Households with hard floors and a few rugs want them kept clean while they are out, without owning a separate mop. They need a small wet and dry robot vacuum that takes up dust and hair and, in the same run, wets the floor for a cloth. It must free itself from corners and chair legs, go under sofas, stop at stairs and notice what it hits. Owners empty and refill it without tools. It works indoors, on dry or damp floors, three runs a week.

It joins an existing range, so charger, dock and mop plate are given. We make moulded household appliances. Our tool budget allows at most two side slides in a mould. Assembly is by hand with screwdrivers, without adjustment.

| Need | Target or limit |
|---|---|
| Yearly volume | 50,000 |
| Body seen from above | within a 360 mm circle; soft parts may reach further |
| Height at work | 90 mm at most |
| Mass, empty | 4 kg at most |
| Run on hard floor | 2 h per charge |
| Travel speed | 0.25 m/s at least |
| Door sill to cross | 15 mm |
| Water carried | 300 ml |
| Dirt held | 250 ml at least |
| Sweeping past its own side | 5 mm at least |
| Charger | 19 V, 0.6 A, barrel plug 5.5 x 2.1 mm |
| Dock | two contacts from below, 80 mm apart |
| Mop plate | two pegs 90 mm apart, for round sockets 5 mm wide |
| Factory cost | 65 euros at most |

## Design

A robot that has to free itself from chair legs must turn on the spot. I therefore choose a round body, with a driven wheel at each side, almost level with its centre, and a caster in the nose. A square body would sweep its corners into the furniture as it turns.

**A large wheel under a low sofa**

The sill wants a large wheel and the sofa wants a low roof. With a 65 mm tyre, 1.5 mm of room and a 2.6 mm housing, the wheel fills 69.1 mm. The roof's underside is at 69.5, the top panel at 75.5 and the bumper's rim at 77.5 mm. An 80 mm wheel would lift the panel to 90.5 mm, over the limit.

The height also bears on how the robot finds its way. A turning laser turret, which I take as 20 mm high, doesn't fit in the 14.5 mm that remain above the panel, and it would add cost. I use a gyroscope, wheel counters and seven infrared pairs in the bumper, and accept that position drifts over a long run.

Each wheel needs a motor. One in line with the axle would point at the roller's gearbox, which ends 12.6 mm inboard of the tyre. Even a 360 mm body adds only 17.5 mm a side, and the motor alone is 30.8 mm long. So the motor sits ahead, 54 mm from the axle, and the gear case between them becomes the suspension arm. It swings on a 4 mm pin and lets the wheel drop 25 mm.

For carpet I allow a pull of a fifth of the weight: 3.55 kg gives 7 N, or 0.11 N m a wheel, and a full tank makes that 0.12. The drive is rated at 0.12, with a peak of 0.4 N m. Three stages of 12:32 and one of 12:36 give 56.9 to 1. At 88 rpm the wheel covers 0.3 m/s and the motor turns at 5,000 rpm, below its rated 5,600.

The motor driver limits the wheel to 0.48 N m, which is 44 N at the axle gear's 10.8 mm pitch radius. On a plastic pinion that would be 44 / (3.3 × 0.6 × 0.3), about 75 MPa, more than acetal bears. The last pinion and the axle gear are therefore steel. The earlier pinions carry 17 N or less and stay plastic. One acetal compound gear serves four places in the wheel drives and two in the roller drive, so one mould makes all six.

A tension spring pulls each arm down. Its rate is 0.3 N/mm, so 28 mm of stretch plus 2 N of initial tension gives 10.4 N. Levers of 42 and 53.5 mm turn that into 8 N at the floor. Each wheel carries about 14 N, so at work the arm rests on its upper stop and the roller keeps its height. The spring moves the wheel only when it finds a hollow.

**Keeping the nose down with a full tank**

Water and dirt, 0.35 kg, sit about 117 mm behind the axle and pull the tail down with 0.40 N m. The battery can't move far enough forward to answer that, because the caster and the brush motors are in the way. Ten steel plates, 0.36 kg in all, fill the gaps beside the caster and give back 0.43 N m. The caster then carries about 7 N dry and 4 N laden. Ballast is dead mass, but the mass limit allows it and stamped steel is cheap.

**Dirt, air and water in one drawer**

Sweeping and wetting in one run means that both containers travel together. Two boxes would need two latches and two sets of rails. I make one drawer with the water at the rear and the dust room in front. It slides out backwards once a key is pressed down 4 mm. The fan stays in the body, which keeps its 12 W supply and its bearings out of a part that people fill at a tap.

The pump does ride in the drawer, in a dry pocket, so that only two sprung electrical contacts part and no water joint does. The price is that the drawer must not be put under water.

The roller's three rubber blades reach 1 mm into the floor. They form a V that brings dirt to an 80 mm mouth, where a squeegee leads it up a ramp. The whole roller deck floats by 4.5 degrees. Its mouth is an arc about the deck's pivot and runs 0.3 mm from the drawer's collar, so the air path stays nearly closed as the deck moves. The roller is rated at 0.06 N m and 850 rpm. Through 9.33 to 1 that asks 6.4 mN m of the motor at 7,900 rpm.

Two bought gear motors turn the side brushes. Air passes mesh, foam and a HEPA pack, then a flat duct to the fan.

**Walls, stairs and sills**

The bumper moves 4 mm against a leaf spring and presses one or both of two microswitches. At 0.3 m/s the robot carries 0.16 J, more than that spring can take up, so the infrared pairs must slow it first and a rubber strip takes what is left. The front cliff sensor looks down 35 mm ahead of the caster. Braking at 0.4 g takes 11 mm, which leaves about 80 ms to react. It also needs a grip of at least 0.5 at the wheels, which must be tested on damp floors. Nothing looks down at the rear, so the controller lets the robot reverse by 100 mm at most, and only along the track it has just driven.

The bumper's foot is 16 mm up. Behind it, two skids lift the caster until a 15 mm edge lies 3.5 mm below the caster's axis.

**Power and leads**

Two hours at a mean of 17 W need 34 Wh. Cells of 2.4 Ah would hold 34.6 Wh and leave nothing spare for ageing, so I take four 18650 cells of 3 Ah: 14.4 V × 3 Ah = 43.2 Wh. When a fifth of that is lost to ageing, 34.6 Wh remain. At 0.5 A the pack takes a little over 6 hours to charge, which three runs a week allow. The cells lie flat behind a hatch in the underside, partly beneath the main board. The charging plates sit 80 mm apart beside the caster. A fuse and the rocker switch stand between the pack and the drives. Leads run over the wheel motors to the board's edges, with slack at arms, deck, bumper and battery.

**Making and putting together**

At 50,000 a year moulds pay for themselves, so housings are PC-ABS, and gear cases glass-filled PBT for stiffness. The tank is clear PC, so the owner sees the level. Bumper, tank shell and dust lid need one side slide each; deck hood and caster fork need two. Pivot and caster pins, axles and the caster's stem are headed, not turned, for cost.

Wheel arms, deck, caster and tank are built aside. The chassis takes sensors and ballast from above, the caster from below, deck and arms from above, then housings, springs, brush motors, fan, board and duct. The tank slides in, the upper shell closes over it, and the bumper is plugged in and hung. Battery and brushes go in from below. For service, the roller comes out once its guard is unclipped, the side brushes pull off, and two screws free the battery hatch.

**Check against the brief**

- Volume: not shown. Moulded, stamped and headed parts suit it, but cavities and assembly hours must be worked out.
- Body: met, a 329 mm circle with the rub strip, against 360.
- Height: met, 77.5 mm against 90.
- Mass: met, 3.55 kg against 4.
- Run: to be tested, since the 17 W is an estimate. 43.2 Wh / 17 W is 2.54 h with a new pack, and 2.03 h once a fifth of its capacity is lost to ageing. With every drive at its rating, 40 W, a new pack lasts about 65 minutes.
- Speed: met, 0.3 m/s against 0.25.
- Sill: missed on paper, and to be tested, dry and with a full tank. The ledge behind the bumper is only 14.5 mm up, so its rounded edge must first ride up by 0.5 mm. Lifting a wheel over the edge takes 14 N × 27 mm = 0.38 N m dry, just under the peak, but about 0.47 with a full tank. That is over the peak and only just within the 0.48 N m that the motor driver allows, so it needs a run-up and grip. When both wheels meet the edge at once, that grip is 27.4 / 17.5, about 1.6, beyond plain rubber. The drive must gain torque and the tyre a deeper tread.
- Water: to be tested by filling; I estimate 310 ml.
- Dirt: to be tested. 49 × 161 × 52 mm, less the filter's well, leaves about 310 ml of room, which dirt may not fill evenly.
- Sweeping past the side: met, 172 - 162 = 10 mm against 5.
- Charger, dock and mop plate: met. The jack takes the 5.5 x 2.1 plug, the plates are 80 mm apart, and the sockets are 5 mm wide and 90 mm apart. Charging takes 8.4 of the charger's 11.4 W.
- Emptying and refilling: met without tools; key, lid and stopper work by hand.
- Assembly: missed as drawn. Nothing is adjusted, but the welded duct, pressed pins, glue and solder need more than screwdrivers; they must come ready-made or be redesigned.
- Cost: not costed, which must be done before release. The gyroscope, brushed motors, shared gear and headed pins serve it.

Three other weak spots remain. At peak torque the wheels push back with 0.8 N m, or 0.94 at a sill with a full tank. The caster's load answers with only 0.76 and 0.43, so the nose can lift; it needs more ballast, or the tail a skid. The brushed motors' life is untested, and must be proved at 312 h a year. The side brushes rub on the wheels whenever these hang out, so the drop switches must stop them.

design.py (build123d, millimetres) builds the pieces and their assembly, and ends with product, the parts list, where each made piece names the folder of its shop programs. Its other words: bodies: what moves as one, the first standing still; joins: how the copies of a body hold; joints: a tree, each at 0 in the pose drawn; stops: copies that meet at the end of a range; couples: gears, screws, belts and cables; followers: pushed along until they touch; rolls: how it runs on the floor; springs: their two ends; cables: drawn only; order: each copy with the way it comes from, and how far; show: about six seconds of the product at work; along: threaded on before the wire is fixed; bends: pressed aside as the other moves; limbs: a latch, tab or flap that bends as part of its piece; yearly: how many are made in a year; spec: the ratings, loads, sizes and flows of such a product; drives: what moves each axis; tools: tool points with their payload. Part 1 of 4:

FILE: design.py
"""Pieces of the body are drawn in the body's frame: x forward, y left, z up, with the floor at z = 0 when the robot stands level.
Gear cases, gears and wheels are drawn with their axes along z, which then points outboard."""
import math
from functools import cache

from build123d import *


# Mouldings
WALL = 3
DRAFT = 0.6
SHUT = 3  # lean of the edges along which the halves of a mould shut on each other
GATE_ROOM = 0.7  # for the vestige of a gate
GRIP = 0.06  # interference of a pressed seat
PILOT, SMALL_PILOT, SWITCH_PILOT = 2.4, 1.8, 1.6  # at the mouth, for tapping screws 2.9, 2.2 and 2
CLEAR, SMALL_CLEAR = 3.2, 2.5
BOSS_D = 6

# Outside of the body
UNDER = 10
BEVEL_R, BEVEL_Z = 141, 21
BELT, BELT_R = 24, 160  # seam between chassis and upper shell
TOP, TOP_R = 75, 157.6
SPLIT_X = -5.5  # the side wall ends here, behind the bumper
TAIL_X = -112.5  # and here, ahead of the tank
BELLY_R, LEDGE_R, LEDGE = 121, 129, 14.5
NOSE_R, NOSE_TOP = 149, 48  # wall behind the bumper
SKIRT_X = 38
ROOF_R, CEILING = 144, 69.5
PANEL_R, PANEL_Z, PANEL_TOP = 141, CEILING + WALL, 75.5
KEY_X, KEY_D = 85, 20  # touch key
PILLARS = [(x, side * y) for x, y in ((-15, 143.5), (-95, 109), (94, 75), (123, 31)) for side in (-1, 1)]
PILLAR_SEAT = 42
RIB, SIDE_RIBS = 1.8, (-103, -99, 99, 106, 113, 120, 127)  # thickness; angles of those on the side wall
SKID_Y, SKID_Z = 23, 8.5  # ramps beside the caster: they lift its roller until the edge of a 15 mm sill is 3.5 below its axis
GUIDE_X, GUIDE_Y0, GUIDE_Y1, GUIDE_Z = 12.7, 85.5, 94.8, 59.6  # carries the leads past the deck

# Steel plates in the nose, which outweigh a full tank: the caster carries 7 N dry and 4 N laden
WEIGHT_OUTLINE = [(101, 37), (139.5, 37), (133, 57), (122, 77), (101, 77)]
WEIGHT_Z, WEIGHT_T, WEIGHT_PLATES, WEIGHT_POST, WEIGHT_HOLE = 20, 4, 5, (125, 47), 7
WEIGHT_TOP = WEIGHT_Z + WEIGHT_PLATES * WEIGHT_T

# Switch recess
RECESS_ANGLE = -118.5
RECESS_REAR, RECESS_FRONT, RECESS_TOP = -37, 27.5, 50
PLATE_R, PLATE_W, PLATE_H, PLATE_Z, PLATE_T = 151.5, 42, 21, 37.3, 2
ROCKER_AT, JACK_AT = 8, -11.3
JACK_W, JACK_H, JACK_CUT = 13, 14, 11

# Bumper
BUMPER_X, BUMPER_TRAVEL, BUMPER_SWAY = 2, 4, 1.6
BUMPER_FOOT, BUMPER_TOP, BUMPER_LIP_R = 16, 77.5, 142  # its foot passes over a step of 15
BAND_R, BAND_X, BAND_IN = 161, 7.5, 158.4
BACK_R = 155.1  # inside, behind the window
WINDOW_Z0, WINDOW_Z1, WINDOW_T = 38, 63.5, 2
WINDOW_STEP_ANGLE, WINDOW_STEP = 52, 0.6  # the front of the window is set back
RUB_Z0, RUB_Z1, RUB_R, RUB_ANGLE = 28, 35.2, 164.5, 80
STRIP_SCREW_R, STRIP_SCREWS = 157.4, (-72, -54, -32, -10, 10, 32, 54, 72)
EYES, BEACON_EYES = (-51, -34, -17, 0, 17, 34, 51), (-25.5, 25.5)  # infrared pairs, and receivers for dock and handset
EYE_SOCKET, EYE_SOCKET_R = 12.2, 143  # angle and mouth
EYE_BOARD_Z, EYE_BOARD_R0, EYE_BOARD_R1, EYE_BOARD_ANGLE = 52, 140.5, 153.8, 55
EYE_SCREW_R, EYE_SCREWS = 151, (-42.5, -8.5, 8.5, 42.5)
LIP_X0, LIP_X1, LIP_Z = 22, 30, 21.5  # chassis lips that guide and stop the bumper
BUMP_ANGLE, BUMP_R, BUMP_FACING, BUMP_PAD = 37, 146.3, 50, 8.5  # the switches face half sideways; their pads stand 0.7 off the levers
LEAF_X, LEAF_SCREW_X, LEAF_Z, LEAF_T, LEAF_W = 144, 129, 38, 0.4, 6
LEAF_STEM, LEAF_ROOT, LEAF_WING, LEAF_BEND, LEAF_R = 8, 8, 32, 11, 2
LEAF_PAD = 15  # angle of the pads that its tips press on
SWITCH_HOLE = 3.25  # from the middle of a microswitch: one hole takes a screw, the other a peg

# Gears
MODULE, PRESSURE, BACKLASH, SHIFT = 0.6, 20, 0.08, 0.3
PINION_TEETH, WHEEL_TEETH, AXLE_TEETH, SOCKET_TEETH = 12, 32, 36, 42
FACE, LAYER = 2.9, 3.3
STAGE = MODULE * (PINION_TEETH + WHEEL_TEETH) / 2
LAST_STAGE = MODULE * (PINION_TEETH + AXLE_TEETH) / 2
GEAR_PIN, PIN_FLOOR = 2, 0.8  # the pins stand in blind holes at both ends
PIN_SEAT, PIN_SLOT = GEAR_PIN + 0.05, 0.4  # in the covers; how much longer a slot is
GEAR_BUSH_D, GEAR_BUSH_L = 4, 6

# Drive wheels; y is counted outboard
TYRE_R, TYRE_W, TYRE_Y = 32.5, 15, 100
RIM_R, TREAD, BLOCKS, POCKETS = 23.5, 1.3, 20, 40
AXLE_D, AXLE_Y0, AXLE_Y1 = 4, 100.6, 134.5
AXLE_SQUARE, AXLE_HEX, HUB_FACE, HUB_END = 3, 4.2, 2.3, 9.7  # the square drives the hub, the hexagon takes the gear; the hub's faces count from TYRE_Y
CASE_R, CASE_Y, CASE_FLOOR, CASE_RIM, COVER_T = 13.5, 116, 118, 131.6, 1.8
GEAR_PLACES = [LAST_STAGE + k * STAGE for k in (2, 1, 0)]  # along the arm, from the motor's end
MOTOR_PLACE = LAST_STAGE + 3 * STAGE
ARM_PIVOT = (49, -24)  # in the arm's frame, whose origin is the axle
ARM_HORN = (50, 19)
ARM_SCREWS = [(-8, -13.3), (44, -16), ARM_HORN]
PIVOT_X, PIVOT_Z, PIVOT_D = 50, 22, 4
PIVOT_Y0, PIVOT_Y1, PIVOT_L, PIVOT_PIN_Y = 104, 130, 35, 99.3
ARM_UP, ARM_POSE, ARM_DOWN = 15, 32, 42  # slope of the arm: at work, as it stands, lifted
WELL_X0, WELL_X1, WELL_Y0, WELL_Y1 = -38.5, 33, 98.3, 136
HOUSING_FEET = [(-46, 106), (-46, 128), (6, 141.5)]
HOUSING_FRONT = 14
SPRING_Y, SPRING_POST_X, SPRING_Z, SPRING_D, SPRING_WIRE, SPRING_FREE = 122.5, -35, 63, 7, 0.8, 52.5
SPRING_POST_D, HORN_D = 4.2, 5.2  # the spring's hooks go round these
SPRING_RELIEF_W, SPRING_RELIEF_Z = 6, 52  # a groove in the housing's roof clears the spring when the wheel hangs out
DROP_X, DROP_Y, DROP_Z = 19.5, 92, 40.3  # the wheel motor presses this switch in the last 3 mm of the drop
CLAMP_Z, CLAMP_T, CLAMP_SCREWS = PIVOT_Z + 2.1, 1.5, [(60.5, 94), (60.5, 111)]
SADDLES = (89.5, 102.3, 131.7)

# Caster
CASTER_X, CASTER_R, CASTER_W = 105, 12, 17
SHIELD_Z = 16  # the shield on the fork passes over a step of 15
CASTER_PIN, CASTER_PIN_L = 3, 24
SWIVEL_X, FORK_R, FORK_TOP, CASTER_WELL_TOP, SWIVEL_TOP = 112, 19, 28, 34.5, 40

# Roller deck
ROLLER_X, ROLLER_Z, ROLLER_HALF = -18, 18, 66
BLADES, BLADE_R, BLADE_TWIST = 3, 19, 14  # they press 1 mm into the floor
CORE_D, SQUARE, JOURNAL = 13, 4.6, 4
DECK_HALF, DECK_Z, SHOULDER, CHAMBER_R = 72, 11, 19, 20
DECK_X0, DECK_X1 = -42, 6
MOUTH_R, MOUTH_HALF, MOUTH_Z0, MOUTH_Z1 = 96, 40, 24, 35.5  # its face is an arc about the pivot, and runs 0.3 off the collar of the tank's inlet
MOUTH_X, APRON_Z0, APRON_Z1 = PIVOT_X - MOUTH_R, 14.6, 44.4  # below and above the mouth, that face covers the inlet over the whole float
DECK_FLOAT = 4.5
DECK_SCREWS = [(-36, 33), (3.5, 26.5)]
ROLLER_MOTOR = (3, 48)
GEARBOX_R = 15.5
GEARBOX_FLOOR, GEARBOX_RIM, GEARBOX_SCREW, MOTOR_PAD = 74, 81.3, (-1, 62.5), 0.5
ARM_EDGE = 17
GUARD_Z, GUARD_OPEN = 8.5, 18.2
HOOKS, CLIPS = [(DECK_X0, y, -1, SHOULDER + 0.1) for y in (-63, 63)], [(DECK_X1, y, 1, SHOULDER + 0.8) for y in (-30, 30)]  # x, y, outward, underside of the barb
SQUEEGEE_SLOT, SQUEEGEE_HALF = (-38.8, -37.6, 10), MOUTH_HALF  # rear, front and top of its slot; it is as long as the mouth, to which the blades gather the dirt
ROLLER_GROOVE = DECK_HALF + 5.15  # for the clip that keeps the bush on the roller

# Side brushes
BRUSH_X, BRUSH_Y, BRUSH_R, BRUSH_POSE = 84, 96, 76, 78  # the tips pass the side of the body by 10
BRUSH_MOTOR_Z, BRUSH_EAR_R, BRUSH_EARS = 19.5, 21, (100, 222, 340)
BRUSH_CATCH = UNDER + 0.2

# Battery, fan, duct, board and sensors
PACK_L, PACK_W, PACK_H = 68, 74, 19
PACK_PLUG_X, PACK_PLUG_Y, PACK_PLUG_Z = 27, -60, 40
BATTERY_X0, BATTERY_X1, BATTERY_Y0, BATTERY_Y1, BATTERY_TOP = 14, 84, -68.5, 7.5, 33.5
HATCH_SCREWS = [(90, -56), (30, 13.5)]
FAN_X, FAN_Y, FAN_R, FAN_Z0, FAN_Z1, FAN_EAR_R, FAN_EARS, FAN_SEAT = 48, 42, 28.5, 24, 40, 34.5, (10, 150, 215), 22
FAN_SLEEVE = 4.4  # the screws bear on these, and squeeze the grommets by 12 %
DUCT_X, DUCT_Z0, DUCT_Z1, DUCT_HALF, DUCT_R, RISER_D = -47.7, 52, 66, 44, 21, 32
FAN_GASKET, PAD = (RISER_D + 6, 4, 3), (40, 50, 2)  # foam: diameter, web, thickness; length, width, thickness
DUCT_SCREWS = [(-46.2, -51), (-46.2, 51), (29, -2)]
BOARD_Z, BOARD_T = 44, 1.6
BOARD_OUTLINE = [(40, -64), (117, -64), (117, 64), (73, 64), (73, 10), (40, 10)]
BOARD_SCREWS = [(46, -58), (111, -58), (111, 58), (68, 3)]
SOCKETS = {  # on the main board: x, y, turn
    "right wheel": (44.5, -46, 90), "battery": (46, -31, 90), "roller": (44.5, -19, 90), "left wheel": (77.5, 52, 90), "fan": (77.5, 36, 90),
    "pump": (55, -59.5, 0), "rocker": (64, -58, 0), "jack": (73, -59.5, 0), "right drop": (82, -59.5, 0), "right brush": (101.5, -59.5, 0),
    "speaker": (85.5, 59.5, 0), "left drop": (93.5, 59.5, 0), "left brush": (101.5, 59.5, 0), "front cliff": (112.5, -17, 90), "sensor strip": (112.5, 17, 90),
    **{f"{name} {use}": (112.5, side * y, 90) for name, side in (("right", -1), ("left", 1)) for use, y in (("plate", 28.5), ("bump", 37), ("cliff", 47.5))}}
CLIFF_R, CLIFFS, CLIFF_L, CLIFF_W, CLIFF_CATCH = 140, (-61.5, 0, 61.5), 16, 6, 16.4  # the outer ones look down ahead of the tyres and 8 outboard of them
CHARGE_X, CHARGE_Y, CHARGE_L, CHARGE_W, CHARGE_T, CHARGE_TAB, CHARGE_TAB_H = 101, 40, 18, 16, 1, 6, 7
SPEAKER_X, SPEAKER_Y, SPEAKER_D, SPEAKER_Z = -68, 117.5, 28, 22
VENTS = (99.5, 102, 104.5, 107, 109.5)

# Tank with its dust room
TANK_X, TANK_HALF, TANK_LOW_HALF, WING_X = -50, 96, 92, -113
TANK_SEAM, TANK_RAIL, TANK_ROOF, TANK_RIM_R = 21, 19, 68.5, 145
TANK_LAND = 0.8  # the bevel of the base ends in a rim
DIVIDER_X = -102  # leaves room for 300 ml of water
BAY_X, BAY_HALF, BAY_WALL, STUB_Y = -49, 92.5, 97, 45
WET_SCREWS = [(x, side * y) for x, y in ((-142, 48.5), (-122, 86), (-112.5, 24)) for side in (-1, 1)]
TANK_SCREWS = WET_SCREWS + [(-59.5, -61.5), (-59.5, 82.5)]
TANK_SCREW_Z, SEAL_D, SEAL_DEPTH = 42, 5.4, 0.78  # an O-ring 3 x 1 seals each pillar in the water
REBATE_W, REBATE_H, TANK_SEAL_W, TANK_SEAL_H = 1.8, 1.4, 1.2, 1.8  # the seal round the water room is squeezed by 22 %
GRIP_X, GRIP_HALF, GRIP_Z = -137, 28, 18.5  # scoop for the fingers, under the release key
FLUTE_HALF, FLUTE_Z, FLUTE_DEPTH = 11.5, 23.5, 1  # shallow panel between scoop and key
RELEASE_HALF, RELEASE_X, RELEASE_Z, RELEASE_TRAVEL = 26, -130, 61, 4
POCKET_Z, POCKET_HALF, POCKET_X0, POCKET_X1 = 55, 41, -140, -119.9  # its front wall backs the hooks when the tank is pulled
RELEASE_POST, RELEASE_WELL_Z, RELEASE_SPRING_X = (-133.5, 34), 31, -141  # sleeves 30 long keep the key from cocking
HOOK_X0, HOOK_X1, HOOK_RAMP = -126.8, POCKET_X1 - 0.2, 25
FILLER, FILLER_HOLLOW = (-116, 72), (6.5, 27, 5)  # the hollow under the stopper's tab: half width, reach, depth
LID_X0, LID_X1, LID_START, LID_END, LID_T = DIVIDER_X - 0.9, TANK_X - WALL + 0.8, -56, 81.8, 1.6  # dust lid and pump cover
PUMP_COVER_SCREWS = [(-78, -62), (-84, -90.5)]
FILTER_X0, FILTER_X1, FILTER_HALF, FILTER_Z = -92.5, -54.5, 44, 42
FILTER_MIDDLE = (FILTER_X0 + FILTER_X1) / 2
FILTER_GASKET_T, HEPA_Z, HEPA_T = 2.5, FILTER_Z + 4.5, 8
WELL_BLEND = 0.7  # round the floor of the filter's well; the mesh lies within it
FILTER_LAYER, FOAM_T = (FILTER_X1 - FILTER_X0 - 4.4, 2 * FILTER_HALF - 4.4, 1.5), 2
GASKET_T, GASKET_Z0, GASKET_Z1 = 4, 47, 68
INLET_Z1, COLLAR_Z1, FLAP_T = 42.5, 45, 0.5
OUTLET_Z0, OUTLET_Z1 = 55, 62
PUMP_X, PUMP_Y, PUMP_TOP, PUMP_WALL_Y = -68, -80, 46, -70
TUBE_D, TUBE_X, TUBE_Z, TUBE_BEND = 4, -110, 57, 6.5  # the tube dips into the water room through the floor of a channel in its roof
CONTACT_X, CONTACT_Y, CONTACT_Z, CONTACT_T = TANK_X - 0.2, -80, 48, 2


# Features that many pieces share

def polar(r, angle, x=0, y=0):
    return x + r * math.cos(math.radians(angle)), y + r * math.sin(math.radians(angle))


def turn(point, angle):
    c, s = polar(1, angle)
    return point[0] * c - point[1] * s, point[0] * s + point[1] * c


def bearing_to(a, b):
    return math.degrees(math.atan2(b[1] - a[1], b[0] - a[0]))


def skin(z):
    """Radius of the side wall."""
    return BELT_R + (TOP_R - BELT_R) * (z - BELT) / (TOP - BELT)


def lean(height, slope=DRAFT):
    return height * math.tan(math.radians(slope))


def both_sides(half):
    """An outline from its points left of the middle line."""
    return half + [(x, -y) for x, y in reversed(half)]


def outline(points, blends=None):
    """A polygon; blends is one corner radius for all, or {corner: radius}."""
    with BuildSketch() as sketch:
        Polygon(*points, align=None)
        for k, r in (blends if isinstance(blends, dict) else {}).items():
            fillet(sketch.vertices().sort_by_distance(points[k])[0], r)
        if blends and not isinstance(blends, dict):
            fillet(sketch.vertices(), blends)
    return sketch.sketch


def belt(circles, inset=0):
    """The outline that wraps circles (x, y, r), taken counterclockwise."""
    circles = [(x, y, r - inset) for x, y, r in circles]
    ways = [math.degrees(math.atan2(b[1] - a[1], b[0] - a[0]) - math.acos((a[2] - b[2]) / math.dist(a[:2], b[:2])))
            for a, b in zip(circles, circles[1:] + circles[:1])]
    with BuildSketch() as sketch:
        with BuildLine():
            for k, (x, y, r) in enumerate(circles):
                nx, ny, nr = circles[(k + 1) % len(circles)]
                CenterArc((x, y), r, ways[k - 1], (ways[k] - ways[k - 1]) % 360)
                Line(polar(r, ways[k], x, y), polar(nr, ways[k], nx, ny))
        make_face()
    return sketch.sketch


def drafted(sketch, z0, z1, slope=DRAFT):
    """The sketch at z0, extruded to z1 and drawn in by the draft (out, if it is negative)."""
    way = Vector(0, 0, math.copysign(1, z1 - z0))
    with BuildPart() as part:
        extrude(sketch.moved(Pos(0, 0, z0)), abs(z1 - z0), dir=way)
        if slope:
            draft([f for f in part.faces() if abs(f.normal_at().Z) < 0.5], Plane((0, 0, z0), z_dir=way), slope)
    return part.part


def block(x0, x1, y0, y1, z0, z1, r=0, slope=DRAFT):
    """A rib, pad or pocket with its size at z0."""
    return drafted(outline([(x0, y0), (x1, y0), (x1, y1), (x0, y1)], r), z0, z1, slope)


def rounded(shape, r, pick):
    """The shape with a radius on each edge whose middle is picked."""
    with BuildPart() as part:
        add(shape)
        fillet([edge for edge in part.edges() if pick(edge @ 0.5)], r)
    return part.part


def at_height(z):
    return lambda p: abs(p.Z - z) < 0.001


def rooted(walls, z, way, r=WALL / 2):
    """Walls that stand on a floor at z (way 1) or hang from a roof (way -1), with a radius round their roots."""
    plate = block(-200, 200, -200, 200, z, z - 10 * way, slope=0)
    return rounded(plate + walls, r, lambda p: at_height(z)(p) and max(abs(p.X), abs(p.Y)) < 199) - plate


def boss(x, y, d, z0, z1, slope=DRAFT):
    """A round boss or pocket of diameter d at z0."""
    place = Plane((x, y, z0), x_dir=(1, 0, 0), z_dir=(0, 0, z1 - z0))
    if not slope:
        return Solid.make_cylinder(d / 2, abs(z1 - z0), place)
    return Solid.make_cone(d / 2, d / 2 - abs(z1 - z0) * math.tan(math.radians(slope)), abs(z1 - z0), place)


def post(x, y, top, foot, d=BOSS_D):
    """A boss with its size at the free end."""
    return boss(x, y, d, top, foot, -DRAFT)


def rib(start, end, z0, z1, slope=-DRAFT):
    """A rib with its thickness at z0."""
    return block(0, math.dist(start, end), -RIB / 2, RIB / 2, z0, z1, 0, slope).moved(Pos(*start) * Rot(0, 0, bearing_to(start, end)))


def bore(x, y, d, z0, z1):
    return boss(x, y, d, z0, z1, 0)


def mouth(x, y, d, z, way, size=0.4):
    """Lead-in of a hole that runs from z along way."""
    return Solid.make_cone(d / 2 + size, d / 2 - 0.1, size + 0.1, Plane((x, y, z), x_dir=(1, 0, 0), z_dir=(0, 0, way)))


def turned(points, blends=None, span=360):
    """The section (r, z) revolved about z, evenly to both sides of +x."""
    with BuildPart() as part:
        revolve(outline(points, blends).moved(Rot(0, 0, -span / 2) * Rot(90, 0, 0)), Axis.Z, span)
    return part.part


def across(sketch, y0, y1):
    """The side outline (x, z) extruded from y0 to y1."""
    with BuildPart() as part:
        extrude(sketch.moved(Pos(0, y0, 0) * Rot(90, 0, 0)), abs(y1 - y0), dir=(0, y1 - y0, 0))
    return part.part


def ahead(y0, y1, z0, z1, x0, x1, r=0, slope=DRAFT):
    """A window along x with its size at x0."""
    return block(y0, y1, z0, z1, x0, x1, r, slope).moved(Location(Plane.YZ))


def cross_bore(x, z, d, y0, y1):
    return Solid.make_cylinder(d / 2, abs(y1 - y0), Plane((x, y0, z), z_dir=(0, y1 - y0, 0)))


def long_bore(y, z, d, x0, x1):
    return Solid.make_cylinder(d / 2, x1 - x0, Plane((x0, y, z), z_dir=(1, 0, 0)))


def paired(shapes):
    """Features of the left side, and their mirror images on the right."""
    return [*shapes, *(s.mirror(Plane.XZ) for s in shapes)]


def around(shape, angles):
    return [shape.moved(Rot(0, 0, a)) for a in angles]


def axle_at(slope):
    """(x, z) of a drive wheel's axle with its arm at this slope."""
    dx, dz = turn(ARM_PIVOT, slope)
    return PIVOT_X - dx, PIVOT_Z - dz


def on_arm(point, slope):
    (x, z), (dx, dz) = axle_at(slope), turn(point, slope)
    return x + dx, z + dz


def swing(r):
    """All that lies within r of the deck's pivot."""
    return cross_bore(PIVOT_X, PIVOT_Z, 2 * r, -100, 100)


def at_bump_switch(side, u, v):
    """(x, y) of a point u along a bump switch and v toward its lever."""
    x, y = polar(v, BUMP_FACING, *polar(u, BUMP_FACING - 90, *polar(BUMP_R, BUMP_ANGLE)))
    return x, side * y


RECESS = Location(Plane((0, 0, 0), x_dir=(*polar(1, RECESS_ANGLE + 90), 0), z_dir=(0, 0, 1)))  # x along the switch plate, -y outward
SWITCH_FACE = RECESS * Pos(0, -PLATE_R, PLATE_Z) * Rot(90, 0, 0)  # z outward


# Chassis

@cache
def pan(t, top, slope=DRAFT):
    """The underside of the chassis, drawn in by t; the step behind the bumper leans by the slope."""
    with BuildPart() as part:
        add(turned([(0, UNDER + t), (BEVEL_R - 0.27 * t, UNDER + t), (BELT_R - 0.1 - t, BEVEL_Z + 0.57 * t), (BELT_R - t, BELT), (BELT_R - t + 0.02 * (top - BELT), top + 0.01), (0, top + 0.01)]
                   if t else [(0, UNDER), (BEVEL_R, UNDER), (BELT_R - 0.1, BEVEL_Z), (BELT_R, BELT), (0, BELT)], None if t else {1: 6, 2: 3}))
        add(block(-200, SPLIT_X - t, -200, 200, BELT, 0) if not t else block(-200, SPLIT_X - t + lean(top - BELT, slope), -200, 200, top + 1, 0, 0, slope), mode=Mode.INTERSECT)
        add(turned([(0, UNDER + t), (BELLY_R - 0.27 * t, UNDER + t), (LEDGE_R - 0.27 * t, LEDGE + t), (NOSE_R - 0.2 - t, LEDGE + t), (NOSE_R - t + 0.02 * (top - BELT), top), (0, top)],
                   {3: WALL / 2} if t else {1: 6, 2: 6, 3: 2.5}, 200))
        add([boss(BRUSH_X, side * BRUSH_Y, 44 + 2 * t, UNDER - 1 + t, LEDGE + t, 25) for side in (-1, 1)], mode=Mode.SUBTRACT)
    return part.part


def chassis_openings():
    """Tank bay, deck opening and wheel wells."""
    bay = both_sides([(-175, BAY_HALF), (BAY_X, BAY_HALF), (BAY_X, STUB_Y), (BAY_X + WALL, STUB_Y), (BAY_X + WALL, BAY_HALF), (BATTERY_X0 - WALL, BAY_HALF)])
    return [drafted(outline(bay), UNDER - 0.5, CEILING, -DRAFT), *paired([block(WELL_X0, WELL_X1, WELL_Y0, WELL_Y1, UNDER - 0.5, BELT + 1, 2, -DRAFT)])]


def wing_room():
    """Where the tank's wings pass over the horns of the chassis."""
    return block(-175, TAIL_X, -130, 130, TANK_RAIL - 0.1, CEILING, 0, -SHUT)


def vent_slots():
    return around(block(145, 155, -1.3, 1.3, UNDER, BELT, 1, -DRAFT), VENTS)


def cliff_pockets():
    """Each with a ledge at both ends for the sensor's catches."""
    return [pocket for more, top in ((0, 21), (1, CLIFF_CATCH))
            for pocket in around(block(CLIFF_R - CLIFF_W / 2, CLIFF_R + CLIFF_W / 2, -CLIFF_L / 2 - more, CLIFF_L / 2 + more, LEDGE - 1, top, slope=0), CLIFFS)]


def brush_ears(side):
    return [polar(BRUSH_EAR_R, side * a, BRUSH_X, side * BRUSH_Y) for a in BRUSH_EARS]


def fan_ears():
    return [polar(FAN_EAR_R, a, FAN_X, FAN_Y) for a in FAN_EARS]


def switch_holes():
    """(x, y, z) under the screw and the peg of each microswitch: the drop switches, then the bump switches."""
    return ([[(DROP_X, side * (DROP_Y + u), DROP_Z) for u in (-SWITCH_HOLE, SWITCH_HOLE)] for side in (-1, 1)]
            + [[(*at_bump_switch(side, u, 0), BELT) for u in (-SWITCH_HOLE, SWITCH_HOLE)] for side in (-1, 1)])


def charge_slots(side):
    return [(CHARGE_X, side * CHARGE_Y + way * (CHARGE_W - CHARGE_T) / 2, way) for way in (-1, 1)]


@cache
def make_chassis():
    foot = UNDER + 1
    mirrored = lambda places: [(x, side * y) for x, y in places for side in (-1, 1)]
    brushes = brush_ears(-1) + brush_ears(1)
    bay_wall = block(TAIL_X, BAY_X + WALL, BAY_WALL, BAY_WALL + 2.8, foot, CEILING - 0.5)
    on_floor = lambda wall: rooted(wall, UNDER + WALL, 1) + wall
    with BuildPart() as fittings:  # all that stands on the pan
        add(paired([
            on_floor(block(WELL_X0 - WALL, WELL_X1 + WALL, WELL_Y0 - WALL, WELL_Y1 + WALL, BELT, foot, 4, -DRAFT)),  # wheel well
            on_floor(bay_wall),
            block(-135, BAY_X + WALL, BAY_HALF - 1, BAY_HALF + 2.2, foot, TANK_RAIL - 0.1),  # rail for the tank
            block(BAY_X - 1, BAY_X + WALL + 1, STUB_Y - 1, BAY_HALF, foot, DUCT_Z0),  # bulkhead
            rounded(bay_wall + block(BAY_X, BAY_X + WALL, BAY_HALF - 2, BAY_WALL + 2, foot, DUCT_Z0), WALL / 2, lambda p: math.dist((p.X, p.Y), (BAY_X, BAY_WALL)) < 1),
            block(TAIL_X, TAIL_X + WALL, BAY_WALL + 1, 118, BELT, foot, 0, -DRAFT),
            block(BATTERY_X0 - WALL - 1, BATTERY_X0, DECK_HALF - 3, 82, foot, ARM_EDGE),  # the deck's arms rest here
            block(-18.5, -11.5, WELL_Y1 + 1, 141, BELT, foot, 0, -DRAFT),
            *(rib((BATTERY_X1 + 12, y), (NOSE_R, y), WEIGHT_Z, foot) for y in (40, 58, 73)),  # under the weights
            rib((PILLARS[3][0], BAY_WALL + 1), PILLARS[3], BELT, foot), rib(PILLARS[3], (TAIL_X + 1, PILLARS[3][1]), BELT, foot), rib((SWIVEL_X, 0), PILLARS[7], CASTER_WELL_TOP - 1, foot),
            post(*WEIGHT_POST, WEIGHT_TOP - 0.5, foot),
            block(GUIDE_X - 0.8, GUIDE_X + 0.8, GUIDE_Y0, GUIDE_Y1, GUIDE_Z, foot, 0, -DRAFT), block(GUIDE_X - 0.8, GUIDE_X + 0.8, GUIDE_Y0, GUIDE_Y0 + 1.5, GUIDE_Z, CEILING - 0.5),
            *(block(PIVOT_X - 5, PIVOT_X + 5, y - 1.3, y + 1.3, CLAMP_Z, foot, 0, -DRAFT) for y in SADDLES),
            *(block(x - 2.5, x + 2.5, y - 2.5, y + 2.5, BELT, foot, 0, -DRAFT) for x, y in ((-42.5, 106), (-42.5, 128), (6, 139.5)))]))
        add(on_floor(block(BATTERY_X0 - WALL - 0.5, BATTERY_X1 + WALL, BATTERY_Y0 - WALL, BATTERY_Y1 + WALL, foot, BATTERY_TOP + WALL, 3)))
        add([block(BATTERY_X0 - WALL - 0.5, BATTERY_X0 - 0.9, BATTERY_Y1 + 1, DECK_HALF - 2, foot, FAN_Z1),  # keeps the deck's dust from the fan
             *(rib((BATTERY_X0 - 2, y), (BATTERY_X1 + 7, y), FAN_SEAT - 2, foot) for _, y in fan_ears()[1:]),
             *(rib((x, BATTERY_Y1 + 1), (x, DECK_HALF - 2), FAN_SEAT - 2, foot) for x in (HATCH_SCREWS[1][0], BOARD_SCREWS[3][0], fan_ears()[0][0]))])
        add([boss(x, y, 15, foot, 17) for x, y in HATCH_SCREWS] + [drafted(belt([(x, y, 3), (min(x, BATTERY_X1), min(y, BATTERY_Y1), 3)]), 24.7, foot, -DRAFT) for x, y in HATCH_SCREWS])
        add([boss(SWIVEL_X, 0, 2 * (FORK_R + 1.3 + WALL), foot, CASTER_WELL_TOP), post(SWIVEL_X, 0, SWIVEL_TOP, foot, 8.5), post(LEAF_SCREW_X, 0, LEAF_Z, CASTER_WELL_TOP - 1)])
        add([post(x, y, PILLAR_SEAT + 4, foot, 9.4) for x, y in PILLARS])
        add([post(x, y, BELT, foot) for x, y in mirrored(HOUSING_FEET)] + [post(x, y, CLAMP_Z, foot) for x, y in mirrored(CLAMP_SCREWS)])
        add([post(x, y, BRUSH_MOTOR_Z + 5, foot) for x, y in brushes] + [post(x, y, FAN_SEAT, foot) for x, y in fan_ears()])
        add([post(x, y, BOARD_Z, BATTERY_TOP + 1 if x < BATTERY_X1 else foot) for x, y in BOARD_SCREWS])
        add(post(*DUCT_SCREWS[2], DUCT_Z0, BATTERY_TOP + 1))
        add(around(block(CLIFF_R - CLIFF_W / 2 - 1.8, CLIFF_R + CLIFF_W / 2 + 1.8, -CLIFF_L / 2 - 1.8, CLIFF_L / 2 + 1.8, foot, 19), CLIFFS))
        add([block(x - 5, x + 5, y - 2, y + 2, foot, 14.5) for side in (-1, 1) for x, y, _ in charge_slots(side)])
        add(boss(SPEAKER_X, SPEAKER_Y, SPEAKER_D + 3.6, foot, SPEAKER_Z + 2.5))
        add([block(u - 1, u + 1, -PLATE_R + PLATE_T, -PLATE_R + PLATE_T + 4, foot, BELT + 2.5).moved(RECESS) for u in (-19, 19)])
        add([block(u - 1, u + 1, -PLATE_R - 6, -PLATE_R + PLATE_T + 1, foot, BELT - 2).moved(RECESS) for u in (-19, 19)])
        add(pan(1.2, CEILING), mode=Mode.INTERSECT)
    with BuildPart() as chassis:
        add(pan(0, BELT))
        add(pan(WALL, BELT + 1), mode=Mode.SUBTRACT)
        add(fittings.part)
        add(chassis_openings(), mode=Mode.SUBTRACT)
        add(wing_room(), mode=Mode.SUBTRACT)
        add([post(x, y, DUCT_Z0, UNDER, 5.6) for x, y in DUCT_SCREWS[:2]])
        wall = [(NOSE_R - WALL + 0.15, BELT - 0.5), (NOSE_R - 0.15, BELT - 0.5), (NOSE_R - 0.42, NOSE_TOP), (NOSE_R - WALL + 0.42, NOSE_TOP)]  # guards the inside behind the bumper
        add(paired([drafted(outline([(0, 0), polar(170, a), polar(170, b)]), BELT - 1, NOSE_TOP + 1) & turned(wall, span=180) for a, b in ((17, BUMP_ANGLE - 5), (BUMP_ANGLE + 5, 61.5))]))
        skid = [(CASTER_X + 1, UNDER + 1), (CASTER_X + 3, SKID_Z), (CASTER_X + CASTER_R, SKID_Z), (126, UNDER + 0.2), (136, LEDGE + 0.5), (LEDGE_R - 3, LEDGE + 0.5), (BELLY_R - 4, UNDER + 1)]
        add(paired([across(outline(skid, {1: 1.5, 2: 10, 3: 10}), 0, 40) & block(90, 150, SKID_Y - 1.5, SKID_Y + 1.5, LEDGE + 1, 0)]))
        add(paired([block(TANK_X - lean(TANK_SEAM - UNDER), BAY_X + 1, 56, 66, UNDER, TANK_SEAM)]))  # stops for the tank
        # lips for the bumper, and seats of the switches
        add(paired([block(LIP_X0, LIP_X1, 145, 153.6, LIP_Z, BELT, slope=0), block(NOSE_R - 1, 154.4, -4, 4, LIP_Z, BELT, slope=0).moved(Rot(0, 0, 43))]))
        add(paired([block(DROP_X - 0.8, DROP_X + 0.8, DROP_Y - SWITCH_HOLE, DROP_Y + SWITCH_HOLE, DROP_Z - 1, foot, 0, -DRAFT)]))
        for screw, peg in switch_holes():
            base = LEDGE + 1 if screw[2] == BELT else foot
            add([post(*screw, base, 4.4), post(*peg, base, 3.6), bore(*peg[:2], 2, peg[2], peg[2] + 3)])
            add(boss(*screw[:2], SWITCH_PILOT, screw[2], screw[2] - 5.5), mode=Mode.SUBTRACT)
        # wells that open downward
        add([rounded(block(BATTERY_X0, BATTERY_X1, BATTERY_Y0, BATTERY_Y1, UNDER - 0.5, BATTERY_TOP, 1.8), 1.4, at_height(BATTERY_TOP)),
             rounded(boss(SWIVEL_X, 0, 2 * (FORK_R + 1.3), UNDER - 0.5, CASTER_WELL_TOP - WALL), WALL / 2, at_height(CASTER_WELL_TOP - WALL)),
             *(drafted(belt([(x, y, 5.1), (min(x, BATTERY_X1 - 6), min(y, BATTERY_Y1 - 6), 5.1)]), UNDER - 0.5, 14.5) for x, y in HATCH_SCREWS)], mode=Mode.SUBTRACT)
        add([post(x, y, PILLAR_SEAT, UNDER - 0.5, 6.2) for x, y in PILLARS] + [bore(x, y, BOSS_D + 0.3, PILLAR_SEAT + WALL, PILLAR_SEAT + 5) for x, y in PILLARS], mode=Mode.SUBTRACT)
        add([post(x, y, DUCT_Z0 - 10, UNDER - 0.5, 2.8) for x, y in DUCT_SCREWS[:2]] + [boss(SPEAKER_X, SPEAKER_Y, SPEAKER_D + 0.2, SPEAKER_Z + 3, SPEAKER_Z, 0)], mode=Mode.SUBTRACT)
        add(boss(SPEAKER_X, SPEAKER_Y, SPEAKER_D - 3, SPEAKER_Z, UNDER) & pan(WALL, BELT + 1), mode=Mode.SUBTRACT)
        # saddles of the pivots, and the lower stop of each arm
        saddle = [(PIVOT_X - 2.1, PIVOT_Z - 2.1), (PIVOT_X + 2.1, PIVOT_Z - 2.1), (PIVOT_X + 2.2, CLAMP_Z + 1), (PIVOT_X - 2.2, CLAMP_Z + 1)]
        stop = [on_arm((25, -CASE_R), ARM_DOWN), on_arm((42, -CASE_R), ARM_DOWN), (25, 30)]
        add(paired([*(across(outline(saddle, {0: 2.05, 1: 2.05}), y - 2, y + 2) for y in SADDLES), across(outline(stop), CASE_Y - 1, WELL_Y1 - 0.5)]), mode=Mode.SUBTRACT)
        # holes
        add([*(bore(x, y, CLEAR, PILLAR_SEAT - 1, PILLAR_SEAT + 3) for x, y in PILLARS),
             *(boss(x, y, PILOT, BELT, 12.5 if x < 0 else 16) for x, y in mirrored(HOUSING_FEET)), *(boss(x, y, PILOT, CLAMP_Z, 15.5) for x, y in mirrored(CLAMP_SCREWS)),
             *(boss(x, y, PILOT, BRUSH_MOTOR_Z + 5, 16) for x, y in brushes), *(boss(x, y, PILOT, FAN_SEAT, 12) for x, y in fan_ears()), *(boss(x, y, PILOT, 14.5, 23.3) for x, y in HATCH_SCREWS),
             *(boss(x, y, PILOT, BOARD_Z, BATTERY_TOP + 1.5) for x, y in BOARD_SCREWS), *(boss(x, y, 3.8, UNDER, BATTERY_TOP - 0.5) for x, y in BOARD_SCREWS if x > BATTERY_X1),
             *paired([boss(*WEIGHT_POST, PILOT, WEIGHT_TOP, WEIGHT_TOP - 10.5), boss(*WEIGHT_POST, 3.8, UNDER, WEIGHT_TOP - 12.5)]),
             *(boss(x, y, PILOT, DUCT_Z0, BATTERY_TOP + 2) for x, y in DUCT_SCREWS), boss(LEAF_SCREW_X, 0, SMALL_PILOT, LEAF_Z, CASTER_WELL_TOP - WALL),
             boss(SWIVEL_X, 0, AXLE_D + 0.35, SWIVEL_TOP, CASTER_WELL_TOP - WALL), *(bore(BRUSH_X, side * BRUSH_Y, 9, LEDGE - 1, LEDGE + 4) for side in (-1, 1)),
             block(PACK_PLUG_X - 7.5, PACK_PLUG_X + 7.5, PACK_PLUG_Y - 5.5, PACK_PLUG_Y + 5.5, BATTERY_TOP - 1, BATTERY_TOP + 3, 2, 0),  # passes the battery's plug
             *(bore(*polar(r, a, SPEAKER_X + 2, SPEAKER_Y - 4), 2, UNDER - 1, 16) for r, a in ((0, 0), *((4.5, a) for a in range(0, 360, 60)))),
             *vent_slots(), *cliff_pockets()], mode=Mode.SUBTRACT)
        add([block(x - CHARGE_TAB / 2 - 0.15, x + CHARGE_TAB / 2 + 0.15, y - CHARGE_T / 2 - 0.15, y + CHARGE_T / 2 + 0.15, UNDER, 15, slope=0) for side in (-1, 1) for x, y, _ in charge_slots(side)]
            + [block(x - 4, x + 4, *sorted((y + way * 0.8, y - way * 1.8)), UNDER - 1, UNDER + 1.1, slope=0) for side in (-1, 1) for x, y, way in charge_slots(side)], mode=Mode.SUBTRACT)
        add(block(BAY_X - 1, BAY_X + 4, CONTACT_Y - 6, CONTACT_Y + 6, CONTACT_Z - 3, DUCT_Z0 + 1, 0, -DRAFT), mode=Mode.SUBTRACT)  # notch for the tank's contacts
    return chassis.part


WEIGHT_HOLES = [WEIGHT_POST, BOARD_SCREWS[2]]


@cache
def make_weight_plate():
    with BuildPart() as plate:
        with BuildSketch():
            add(outline(WEIGHT_OUTLINE, WEIGHT_T / 2))
            with Locations(*WEIGHT_HOLES):
                Circle(WEIGHT_HOLE / 2, mode=Mode.SUBTRACT)
        extrude(amount=WEIGHT_T, dir=(0, 0, 1))
    return plate.part


@cache
def make_battery_hatch():
    with BuildPart() as hatch:
        add(block(BATTERY_X0 + 0.3, BATTERY_X1 - 0.3, BATTERY_Y0 + 0.3, BATTERY_Y1 - 0.3, UNDER, UNDER + WALL, 1.5))
        add([drafted(belt([(x, y, 4.7), (min(x, BATTERY_X1 - 6), min(y, BATTERY_Y1 - 6), 4.7)]), UNDER, UNDER + WALL) for x, y in HATCH_SCREWS])
        add([boss(x, y, 9.2, UNDER + WALL, 14.5) for x, y in HATCH_SCREWS])
        add([bore(x, y, 6.2, UNDER, UNDER + WALL) for x, y in HATCH_SCREWS] + [bore(x, y, CLEAR, UNDER, 15) for x, y in HATCH_SCREWS], mode=Mode.SUBTRACT)
        add([block(x, x + 1.5, -42, -18, UNDER, UNDER + 0.5, slope=0) for x in (70, 73.5, 77)], mode=Mode.SUBTRACT)  # thumb grip
    return hatch.part


# Upper shell

def recess_notch():
    return block(RECESS_REAR, RECESS_FRONT, -170, -149.5, BELT - 1, RECESS_TOP).moved(RECESS)


def side_slab(t):
    """What lies between tank and bumper, drawn in by t."""
    return across(outline([(TAIL_X + t, BELT - t), (SPLIT_X - t, BELT - t), (SPLIT_X - t - lean(TOP - BELT + t), TOP + 0.01), (TAIL_X + t + lean(TOP - BELT + t), TOP + 0.01)], None if t else {2: 2}), -170, 170)


@cache
def shell_skin():
    with BuildPart() as skirts:  # close the gaps behind the bumper's ends
        add(boss(0, 0, 2 * NOSE_R, BELT, TOP))
        add(block(SPLIT_X - 6.5, SKIRT_X, -170, 170, BELT, TOP, 0, SHUT), mode=Mode.INTERSECT)
    with BuildPart() as outside:
        add(turned([(0, BELT), (BELT_R, BELT), (TOP_R, TOP), (0, TOP)], {2: 0.8}))
        add(side_slab(0), mode=Mode.INTERSECT)
        add(skirts.part)
    return outside.part


def bay_gap():
    """Between the shell's end walls, ahead of the wings of the tank."""
    half = BAY_WALL + 3 + lean(TOP - WALL - BELT + 1, SHUT)
    return block(TAIL_X - 5, TAIL_X + 12, -half, half, BELT - 1, TOP - WALL, 0, SHUT)


@cache
def make_upper_shell():
    laps = ((1, BAY_X - 1), (-1, -72))
    lap_wall = lambda side, x0, x1: block(x0, x1, *sorted((side * (BAY_WALL + 3.3), side * (BAY_WALL + 3.3 + WALL))), TOP - WALL + 0.5, BELT + 6)
    bulkhead = lambda y0, y1, foot: block(BAY_X + 0.3, BAY_X + WALL - 0.3, y0, y1, CEILING + 1, foot)
    with BuildPart() as room:
        add(turned([(0, BELT - 1), (skin(BELT - 1) - WALL, BELT - 1), (skin(TOP - WALL) - WALL, TOP - WALL), (0, TOP - WALL)]))
        add(side_slab(WALL), mode=Mode.INTERSECT)
        fillet(room.edges().filter_by_position(Axis.Z, BELT, TOP), 1.2)
        add([boss(0, 0, 2 * (NOSE_R - WALL), BELT - 1, TOP - WALL) & block(-50, 60, -170, 170, BELT - 1, TOP), bay_gap()])
    with BuildPart() as shell:
        add(shell_skin())
        add(room.part, mode=Mode.SUBTRACT)
        add(turned([(0, CEILING), (ROOF_R - 2.5, CEILING), (ROOF_R, CEILING + 1), (ROOF_R - lean(TOP - CEILING - 1), TOP), (0, TOP)]))  # the chamfer leads the tank's hooks in
        # ribs, and walls that lap those of the tank's bay
        add([rib((x, -y), (x, y), CEILING + 1, CEILING - 3, DRAFT) for x, y in ((73, 112), (100, 98), (120, 72))] + paired([rib((73, 40), (120, 40), CEILING + 1, CEILING - 3, DRAFT)]))
        add([rib(polar(NOSE_R - 1, a), polar(TOP_R, a), TOP - WALL + 0.5, BELT + 3, DRAFT) & shell_skin() for a in SIDE_RIBS])
        add([lap_wall(side, TAIL_X + 1, x) for side, x in laps])
        add(rooted([lap_wall(side, BAY_X - 41, x) for side, x in laps], CEILING, -1))
        add(rooted([bulkhead(56, BAY_WALL - 0.3, DUCT_Z0 + 0.3), bulkhead(CONTACT_Y + 8, -56, DUCT_Z0 + 0.3), block(BAY_X + 2, 36, 66, 68.4, CEILING + 1, DUCT_Z0 + 0.3),
                    bulkhead(CONTACT_Y - 5, CONTACT_Y + 5, CONTACT_Z + 3)], CEILING, -1, 1.2))  # the last holds the contacts down
        add([post(x, y, PILLAR_SEAT + WALL, TOP - WALL + 0.5) for x, y in PILLARS])
        add([block(u - 1.2, u + 1.2, -156, -PLATE_R + PLATE_T + 1, TOP - WALL + 0.5, RECESS_TOP + 2).moved(RECESS) for u in (-12, 12)])  # hold the switch plate down
        add([block(u - 1.2, u + 1.2, -PLATE_R + PLATE_T - 0.2, -PLATE_R + PLATE_T + 3, TOP - WALL + 0.5, RECESS_TOP - 1).moved(RECESS) for u in (-12, 12)])
        add(boss(0, 0, 2 * PANEL_R + 0.6, TOP + 1, PANEL_Z), mode=Mode.SUBTRACT)
        add(boss(0, 0, 8, PANEL_Z, PANEL_Z - GATE_ROOM, 30), mode=Mode.SUBTRACT)  # under the gate of the top panel
        add([recess_notch(), release_gap(0.5)], mode=Mode.SUBTRACT)
        add([boss(x, y, PILOT, PILLAR_SEAT + WALL, CEILING - 1.5) for x, y in PILLARS] + [bore(KEY_X, 0, KEY_D - 2.8, CEILING - 1, TOP)], mode=Mode.SUBTRACT)
        add(paired([block(HOOK_X0 - 0.2, HOOK_X1 + 0.6, RELEASE_POST[1] - 5, RELEASE_POST[1] + 5, CEILING - 1, TOP, slope=0)]), mode=Mode.SUBTRACT)  # catches
    return shell.part


def release_gap(play):
    return block(-170, RELEASE_X + play, -RELEASE_HALF - play, RELEASE_HALF + play, CEILING - 1, PANEL_TOP + 1, 4, -DRAFT)


@cache
def make_top_panel():
    with BuildPart() as panel:
        add(turned([(0, PANEL_Z), (PANEL_R, PANEL_Z), (PANEL_R, TOP - 0.2), (PANEL_R - 3.2, TOP + 0.2), (PANEL_R - 4.2, PANEL_TOP), (0, PANEL_TOP)]))
        add([release_gap(0.5), bore(KEY_X, 0, KEY_D + 0.4, CEILING, PANEL_TOP), boss(KEY_X, 0, KEY_D + 3 + 2 * GATE_ROOM, PANEL_Z, PANEL_Z + 1.5)], mode=Mode.SUBTRACT)
    return panel.part


@cache
def make_touch_key():
    with BuildPart() as key:
        add(turned([(0, PANEL_TOP - 2), (KEY_D / 2 - 3.2, PANEL_TOP - 2), (KEY_D / 2 - 3.1, CEILING), (KEY_D / 2 - 1.8, CEILING), (KEY_D / 2 - 1.5, CEILING + 0.4), (KEY_D / 2 - 1.5, PANEL_Z),
                    (KEY_D / 2 + 1.5, PANEL_Z), (KEY_D / 2 + 1.5, PANEL_Z + 1.4), (KEY_D / 2, PANEL_Z + 1.4), (KEY_D / 2 - 0.05, PANEL_TOP), (0, PANEL_TOP)], {9: 0.6}))
    return key.part

@cache
def make_switch_plate():
    """z points outward, from the face that carries jack and rocker."""
    low, high = BELT - PLATE_Z, RECESS_TOP - PLATE_Z
    reach = lambda u: math.sqrt((skin(RECESS_TOP) - 0.1) ** 2 - u * u) - PLATE_R
    front = [(RECESS_REAR + 0.6, reach(RECESS_REAR)), (-PLATE_W / 2, 0), (PLATE_W / 2, 0), (RECESS_FRONT - 0.6, reach(RECESS_FRONT))]
    back = [(RECESS_FRONT - 0.6, -PLATE_T), (RECESS_REAR + 0.6, -PLATE_T)]
    with BuildPart() as hidden:  # ledges and ears behind the walls
        add([block(RECESS_REAR - 3, RECESS_FRONT + 3, low - 2, high + 2, -PLATE_T, 8, slope=0.6)])
        add(block(RECESS_REAR + 0.7, RECESS_FRONT - 0.7, low + 0.1, high - 0.1, -PLATE_T - 1, 9, slope=-DRAFT), mode=Mode.SUBTRACT)
        add(turned([(0, BELT - 3), (skin(RECESS_TOP) - WALL - 0.3, BELT - 3), (skin(RECESS_TOP) - WALL - 0.3, RECESS_TOP + 3), (0, RECESS_TOP + 3)]).moved(SWITCH_FACE.inverse()), mode=Mode.INTERSECT)
    with BuildPart() as plate:
        add(across(outline(front + back), low, high))
        add(block(RECESS_REAR, RECESS_FRONT, low + 0.05, high - 0.05, -PLATE_T, 8), mode=Mode.INTERSECT)
        add([hidden.part, block(RECESS_REAR, RECESS_FRONT, low - 1, high + 1, -PLATE_T, -0.1, slope=0)])
        add([block(x0, x1, low + 2, high - 2, -PLATE_T, z, 0.8) for x0, x1, z in ((RECESS_REAR + 2, RECESS_REAR + 7, -0.3), (RECESS_FRONT - 4.2, RECESS_FRONT - 2, -0.1))], mode=Mode.SUBTRACT)  # coring
        add(block(-PLATE_W / 2, PLATE_W / 2, -PLATE_H / 2, PLATE_H / 2, -0.5, 1.4, 1.5, 5))  # raised frame
        add(block(1.3 - PLATE_W / 2, PLATE_W / 2 - 1.3, 1.3 - PLATE_H / 2, PLATE_H / 2 - 1.3, 0, 2, 0.6, -10), mode=Mode.SUBTRACT)
        with Locations((ROCKER_AT, 0)):
            Box(ROCKER_SWITCH_CUT_L, ROCKER_SWITCH_CUT_W, 10, mode=Mode.SUBTRACT)
        with Locations((JACK_AT, 1)):
            Box(JACK_CUT, JACK_CUT, 10, mode=Mode.SUBTRACT)
    return plate.part


# Bumper

def forward_of(x, z0, z1):
    return block(x, 200, -200, 200, z0, z1)


def window_section(play):
    """Seat of the window; its ledges slope so that the slide draws."""
    out, deep = 1.0 * (play == 0) - 0.15 * (play > 0), WINDOW_T + 0.15
    z0, z1 = WINDOW_Z0 + play, WINDOW_Z1 - play
    return [(skin(z0) - deep, z0 + 0.4), (skin(z0) + out, z0 - 0.27 * out), (skin(z1) + out, z1 + 0.27 * out), (skin(z1) - deep, z1 - 0.4)]


def eye_slots():
    return [ahead(polar(BACK_R, a - 2.2)[1], polar(BACK_R, a + 2.2)[1], EYE_BOARD_Z + 1, EYE_BOARD_Z + 8, polar(BACK_R - 5, abs(a) + 3)[0], 170, 1, -DRAFT) for a in EYES + BEACON_EYES]


BUMPER_STEP = WINDOW_Z0 - 2.5
BUMPER_INSIDE = [(BACK_R - 1.6, TOP + 0.4), (BACK_R - 1.1, WINDOW_Z1), (BACK_R, BUMPER_STEP), (BAND_IN - lean(BUMPER_STEP - 1 - BELT, SHUT), BUMPER_STEP - 1), (BAND_IN, BELT)]
STRIP_INSIDE = [(BAND_IN - 0.6, BELT), (BAND_IN - 0.6 - lean(BELT - LIP_Z + 1.2, SHUT), LIP_Z - 1.2)]


@cache
def make_bumper():
    step = BUMPER_STEP
    with BuildPart() as band:
        add(turned([(BAND_IN + 0.5, BELT), (BAND_R, BELT), (BAND_R - 0.25, WINDOW_Z0 - 0.6), (BAND_IN + 0.5, WINDOW_Z0 + 0.1)], span=180))
        add(forward_of(BAND_X, BELT, TOP), mode=Mode.INTERSECT)
    with BuildPart() as seat:
        add(turned(window_section(0), span=180))
        add(forward_of(BAND_X, BELT, TOP), mode=Mode.INTERSECT)
    with BuildPart() as bumper:
        add(turned([(BELT_R, BELT), (skin(BUMPER_TOP), BUMPER_TOP), (BUMPER_LIP_R, BUMPER_TOP), (BUMPER_LIP_R, TOP + 0.4), *BUMPER_INSIDE], {1: 1, 4: 0.8}, 180))
        add(across(outline([(BUMPER_X, BELT), (170, BELT), (170, BUMPER_TOP + 0.01), (BUMPER_X + lean(BUMPER_TOP + 0.01 - BELT), BUMPER_TOP + 0.01)], {3: 2}), -170, 170), mode=Mode.INTERSECT)
        add(band.part)
        add(seat.part, mode=Mode.SUBTRACT)
        add(around(block(BACK_R, BAND_IN + 1, -2.6, 2.6, step + 0.5, BELT, 1.2), STRIP_SCREWS))
        add(paired([drafted(outline([at_bump_switch(1, u, BUMP_PAD + v) for u, v in ((3.5, 0), (9.5, 0), (9.5, 2.6), (3.5, 4.2))]), step + 0.5, BELT + 1)]))
        add(around(block(BACK_R, BAND_IN + 1, -3, 3, step + 0.5, BELT + 3), (-LEAF_PAD, LEAF_PAD)))
        add(around(post(EYE_SCREW_R, 0, EYE_BOARD_Z + BOARD_T, TOP + 1, 4.4), EYE_SCREWS) + around(block(EYE_SCREW_R, BACK_R, -1.2, 1.2, TOP + 1, EYE_BOARD_Z + BOARD_T), EYE_SCREWS))
        add(around(boss(STRIP_SCREW_R, 0, SMALL_PILOT, BELT, step - 1), STRIP_SCREWS) + around(boss(EYE_SCREW_R, 0, SMALL_PILOT, EYE_BOARD_Z + BOARD_T, CEILING), EYE_SCREWS), mode=Mode.SUBTRACT)
        add(eye_slots(), mode=Mode.SUBTRACT)
    return bumper.part


@cache
def make_bumper_window():
    with BuildPart() as front:
        add(drafted(outline(both_sides([(170, 170), polar(200, WINDOW_STEP_ANGLE), polar(140, WINDOW_STEP_ANGLE)])), WINDOW_Z0 - 1, TOP, -DRAFT))
        add(turned([(0, BELT), (BELT_R - 0.15 - WINDOW_STEP, BELT), (TOP_R - 0.15 - WINDOW_STEP, TOP), (0, TOP)], span=180), mode=Mode.SUBTRACT)
    with BuildPart() as window:
        add(turned(window_section(0.1), span=180))
        add(forward_of(BAND_X + 0.2, BELT, TOP), mode=Mode.INTERSECT)
        add(front.part, mode=Mode.SUBTRACT)
    return window.part


@cache
def make_rub_strip():
    band = lambda z: BAND_R - 0.25 * (z - BELT) / (WINDOW_Z0 - 0.6 - BELT)
    with BuildPart() as strip:
        add(turned([(band(RUB_Z0), RUB_Z0), (RUB_R, RUB_Z0), (RUB_R - 0.15, RUB_Z1), (band(RUB_Z1), RUB_Z1)], {1: 0.7, 2: 0.7}, 2 * RUB_ANGLE))
        ends = strip.faces().filter_by(GeomType.PLANE).sort_by(SortBy.AREA)[:2]
        fillet([edge for end in ends for edge in end.edges() if math.hypot(edge.center().X, edge.center().Y) > BAND_R + 1], 0.6)
    return strip.part


@cache
def make_bumper_strip():
    ledge = LIP_Z - 0.2
    with BuildPart() as inside:  # ledge under the chassis lips, with the stops of the bumper's travel
        add(bore(0, 0, 2 * BAND_IN + 1, ledge - 2, ledge))
        add(paired([block(x, x + 2.2, 140, 160, ledge - 1, BELT, slope=0) for x in (LIP_X0 - 2.2, LIP_X1 + BUMPER_TRAVEL)]))
        add(bore(0, 0, 2 * BAND_IN + 1, BUMPER_FOOT, BELT), mode=Mode.INTERSECT)
        add(bore(BUMPER_TRAVEL, 0, 2 * NOSE_R + 1, ledge - 2, BELT + 1), mode=Mode.SUBTRACT)
        add(bore(BUMPER_TRAVEL, 0, 2 * (NOSE_R + BUMPER_SWAY), ledge - 2, BELT + 1) & block(0, 45, -170, 170, BUMPER_FOOT, BELT + 1), mode=Mode.SUBTRACT)  # room to give way sideways
    with BuildPart() as band:
        add(turned([(BAND_IN + 0.5, BUMPER_FOOT), (BAND_R - 0.15, BUMPER_FOOT), (BAND_R, BELT), (BAND_IN + 0.5, BELT)], {1: 0.6}, 180))
        add(forward_of(BAND_X, BELT, 0), mode=Mode.INTERSECT)
    with BuildPart() as strip:
        add(turned([(BAND_IN - 0.6, BUMPER_FOOT), (BELT_R - 0.15, BUMPER_FOOT), (BELT_R, BELT), *STRIP_INSIDE], span=180))
        add(inside.part)
        add(forward_of(BUMPER_X, BELT, 0), mode=Mode.INTERSECT)
        add([band.part, *around(boss(STRIP_SCREW_R - 0.2, 0, 7, ledge - 1, BUMPER_FOOT), STRIP_SCREWS), *around(boss(STRIP_SCREW_R - 0.2, 0, 7, ledge - 1, BELT), STRIP_SCREWS)])
        add(around(post(STRIP_SCREW_R, 0, BELT - 2, BUMPER_FOOT - 1, 4.5), STRIP_SCREWS) + around(bore(STRIP_SCREW_R, 0, SMALL_CLEAR, BUMPER_FOOT, BELT), STRIP_SCREWS), mode=Mode.SUBTRACT)
    return strip.part


@cache
def make_leaf_spring():
    """A T: the stem lies flat on z = 0 round the screw, the leaf hangs from its front end."""
    reach, out = LEAF_X - LEAF_SCREW_X, LEAF_R + LEAF_T
    top = -LEAF_R - 1
    with BuildPart() as leaf:
        with BuildSketch():
            with Locations(((reach - out - LEAF_STEM / 2) / 2, 0)):
                Rectangle(reach - out + LEAF_STEM / 2, LEAF_STEM)
            Circle(SMALL_CLEAR / 2, mode=Mode.SUBTRACT)
        extrude(amount=LEAF_T)
        with BuildSketch(Plane.XZ):
            with Locations((reach - out, -LEAF_R)):
                Circle(out)
                Circle(LEAF_R, mode=Mode.SUBTRACT)
                Rectangle(out, out, align=Align.MIN, mode=Mode.INTERSECT)
            with Locations((reach - LEAF_T, top - 1)):
                Rectangle(LEAF_T, 2, align=Align.MIN)
        extrude(amount=LEAF_STEM / 2, both=True)
        with BuildSketch(Plane.XY.offset(top)):
            centre = (reach + LEAF_R, LEAF_ROOT)
            ends = [polar(r, 180 - LEAF_BEND, *centre) for r in (LEAF_R, out)]
            tips = [polar(LEAF_WING, 90 - LEAF_BEND, *end) for end in ends]
            with BuildLine():
                Polyline((reach, LEAF_ROOT), (reach, 0), (reach - LEAF_T, 0), (reach - LEAF_T, LEAF_ROOT))
                Polyline(ends[0], tips[0], tips[1], ends[1])
                CenterArc(centre, LEAF_R, 180 - LEAF_BEND, LEAF_BEND)
                CenterArc(centre, out, 180 - LEAF_BEND, LEAF_BEND)
            make_face()
            mirror(about=Plane.XZ)
        extrude(amount=-LEAF_W)
    return leaf.part


@cache
def make_charging_plate():
    """Its back lies on z = 0; two tabs stand up through the floor, where the lead is soldered on."""
    with BuildPart() as plate:
        with BuildSketch(Plane.YZ):
            with Locations((0, 4 - CHARGE_T)):
                RectangleRounded(CHARGE_W, 8, 2 * CHARGE_T)
                RectangleRounded(CHARGE_W - 2 * CHARGE_T, 8 - 2 * CHARGE_T, CHARGE_T, mode=Mode.SUBTRACT)
            with Locations((0, 3)):
                Rectangle(20, 10, align=(Align.CENTER, Align.MIN), mode=Mode.SUBTRACT)
            with Locations(*[(way * (CHARGE_W - CHARGE_T) / 2, CHARGE_TAB_H - 2) for way in (-1, 1)]):
                Rectangle(CHARGE_T, 4)
        extrude(amount=CHARGE_TAB / 2, both=True)
        with BuildSketch():
            RectangleRounded(CHARGE_L, CHARGE_W - 4 * CHARGE_T, 1.5)
        extrude(amount=-CHARGE_T)
    return plate.part


# Tank: water at the rear, dust room in front

def tank_plan(t):
    return outline(both_sides([(TANK_X - t, TANK_HALF - t), (WING_X - t, TANK_HALF - t), (WING_X - t, 125), (-175, 125)]), {0: 5 - t, 7: 5 - t, 1: WALL / 2 + t, 6: WALL / 2 + t})
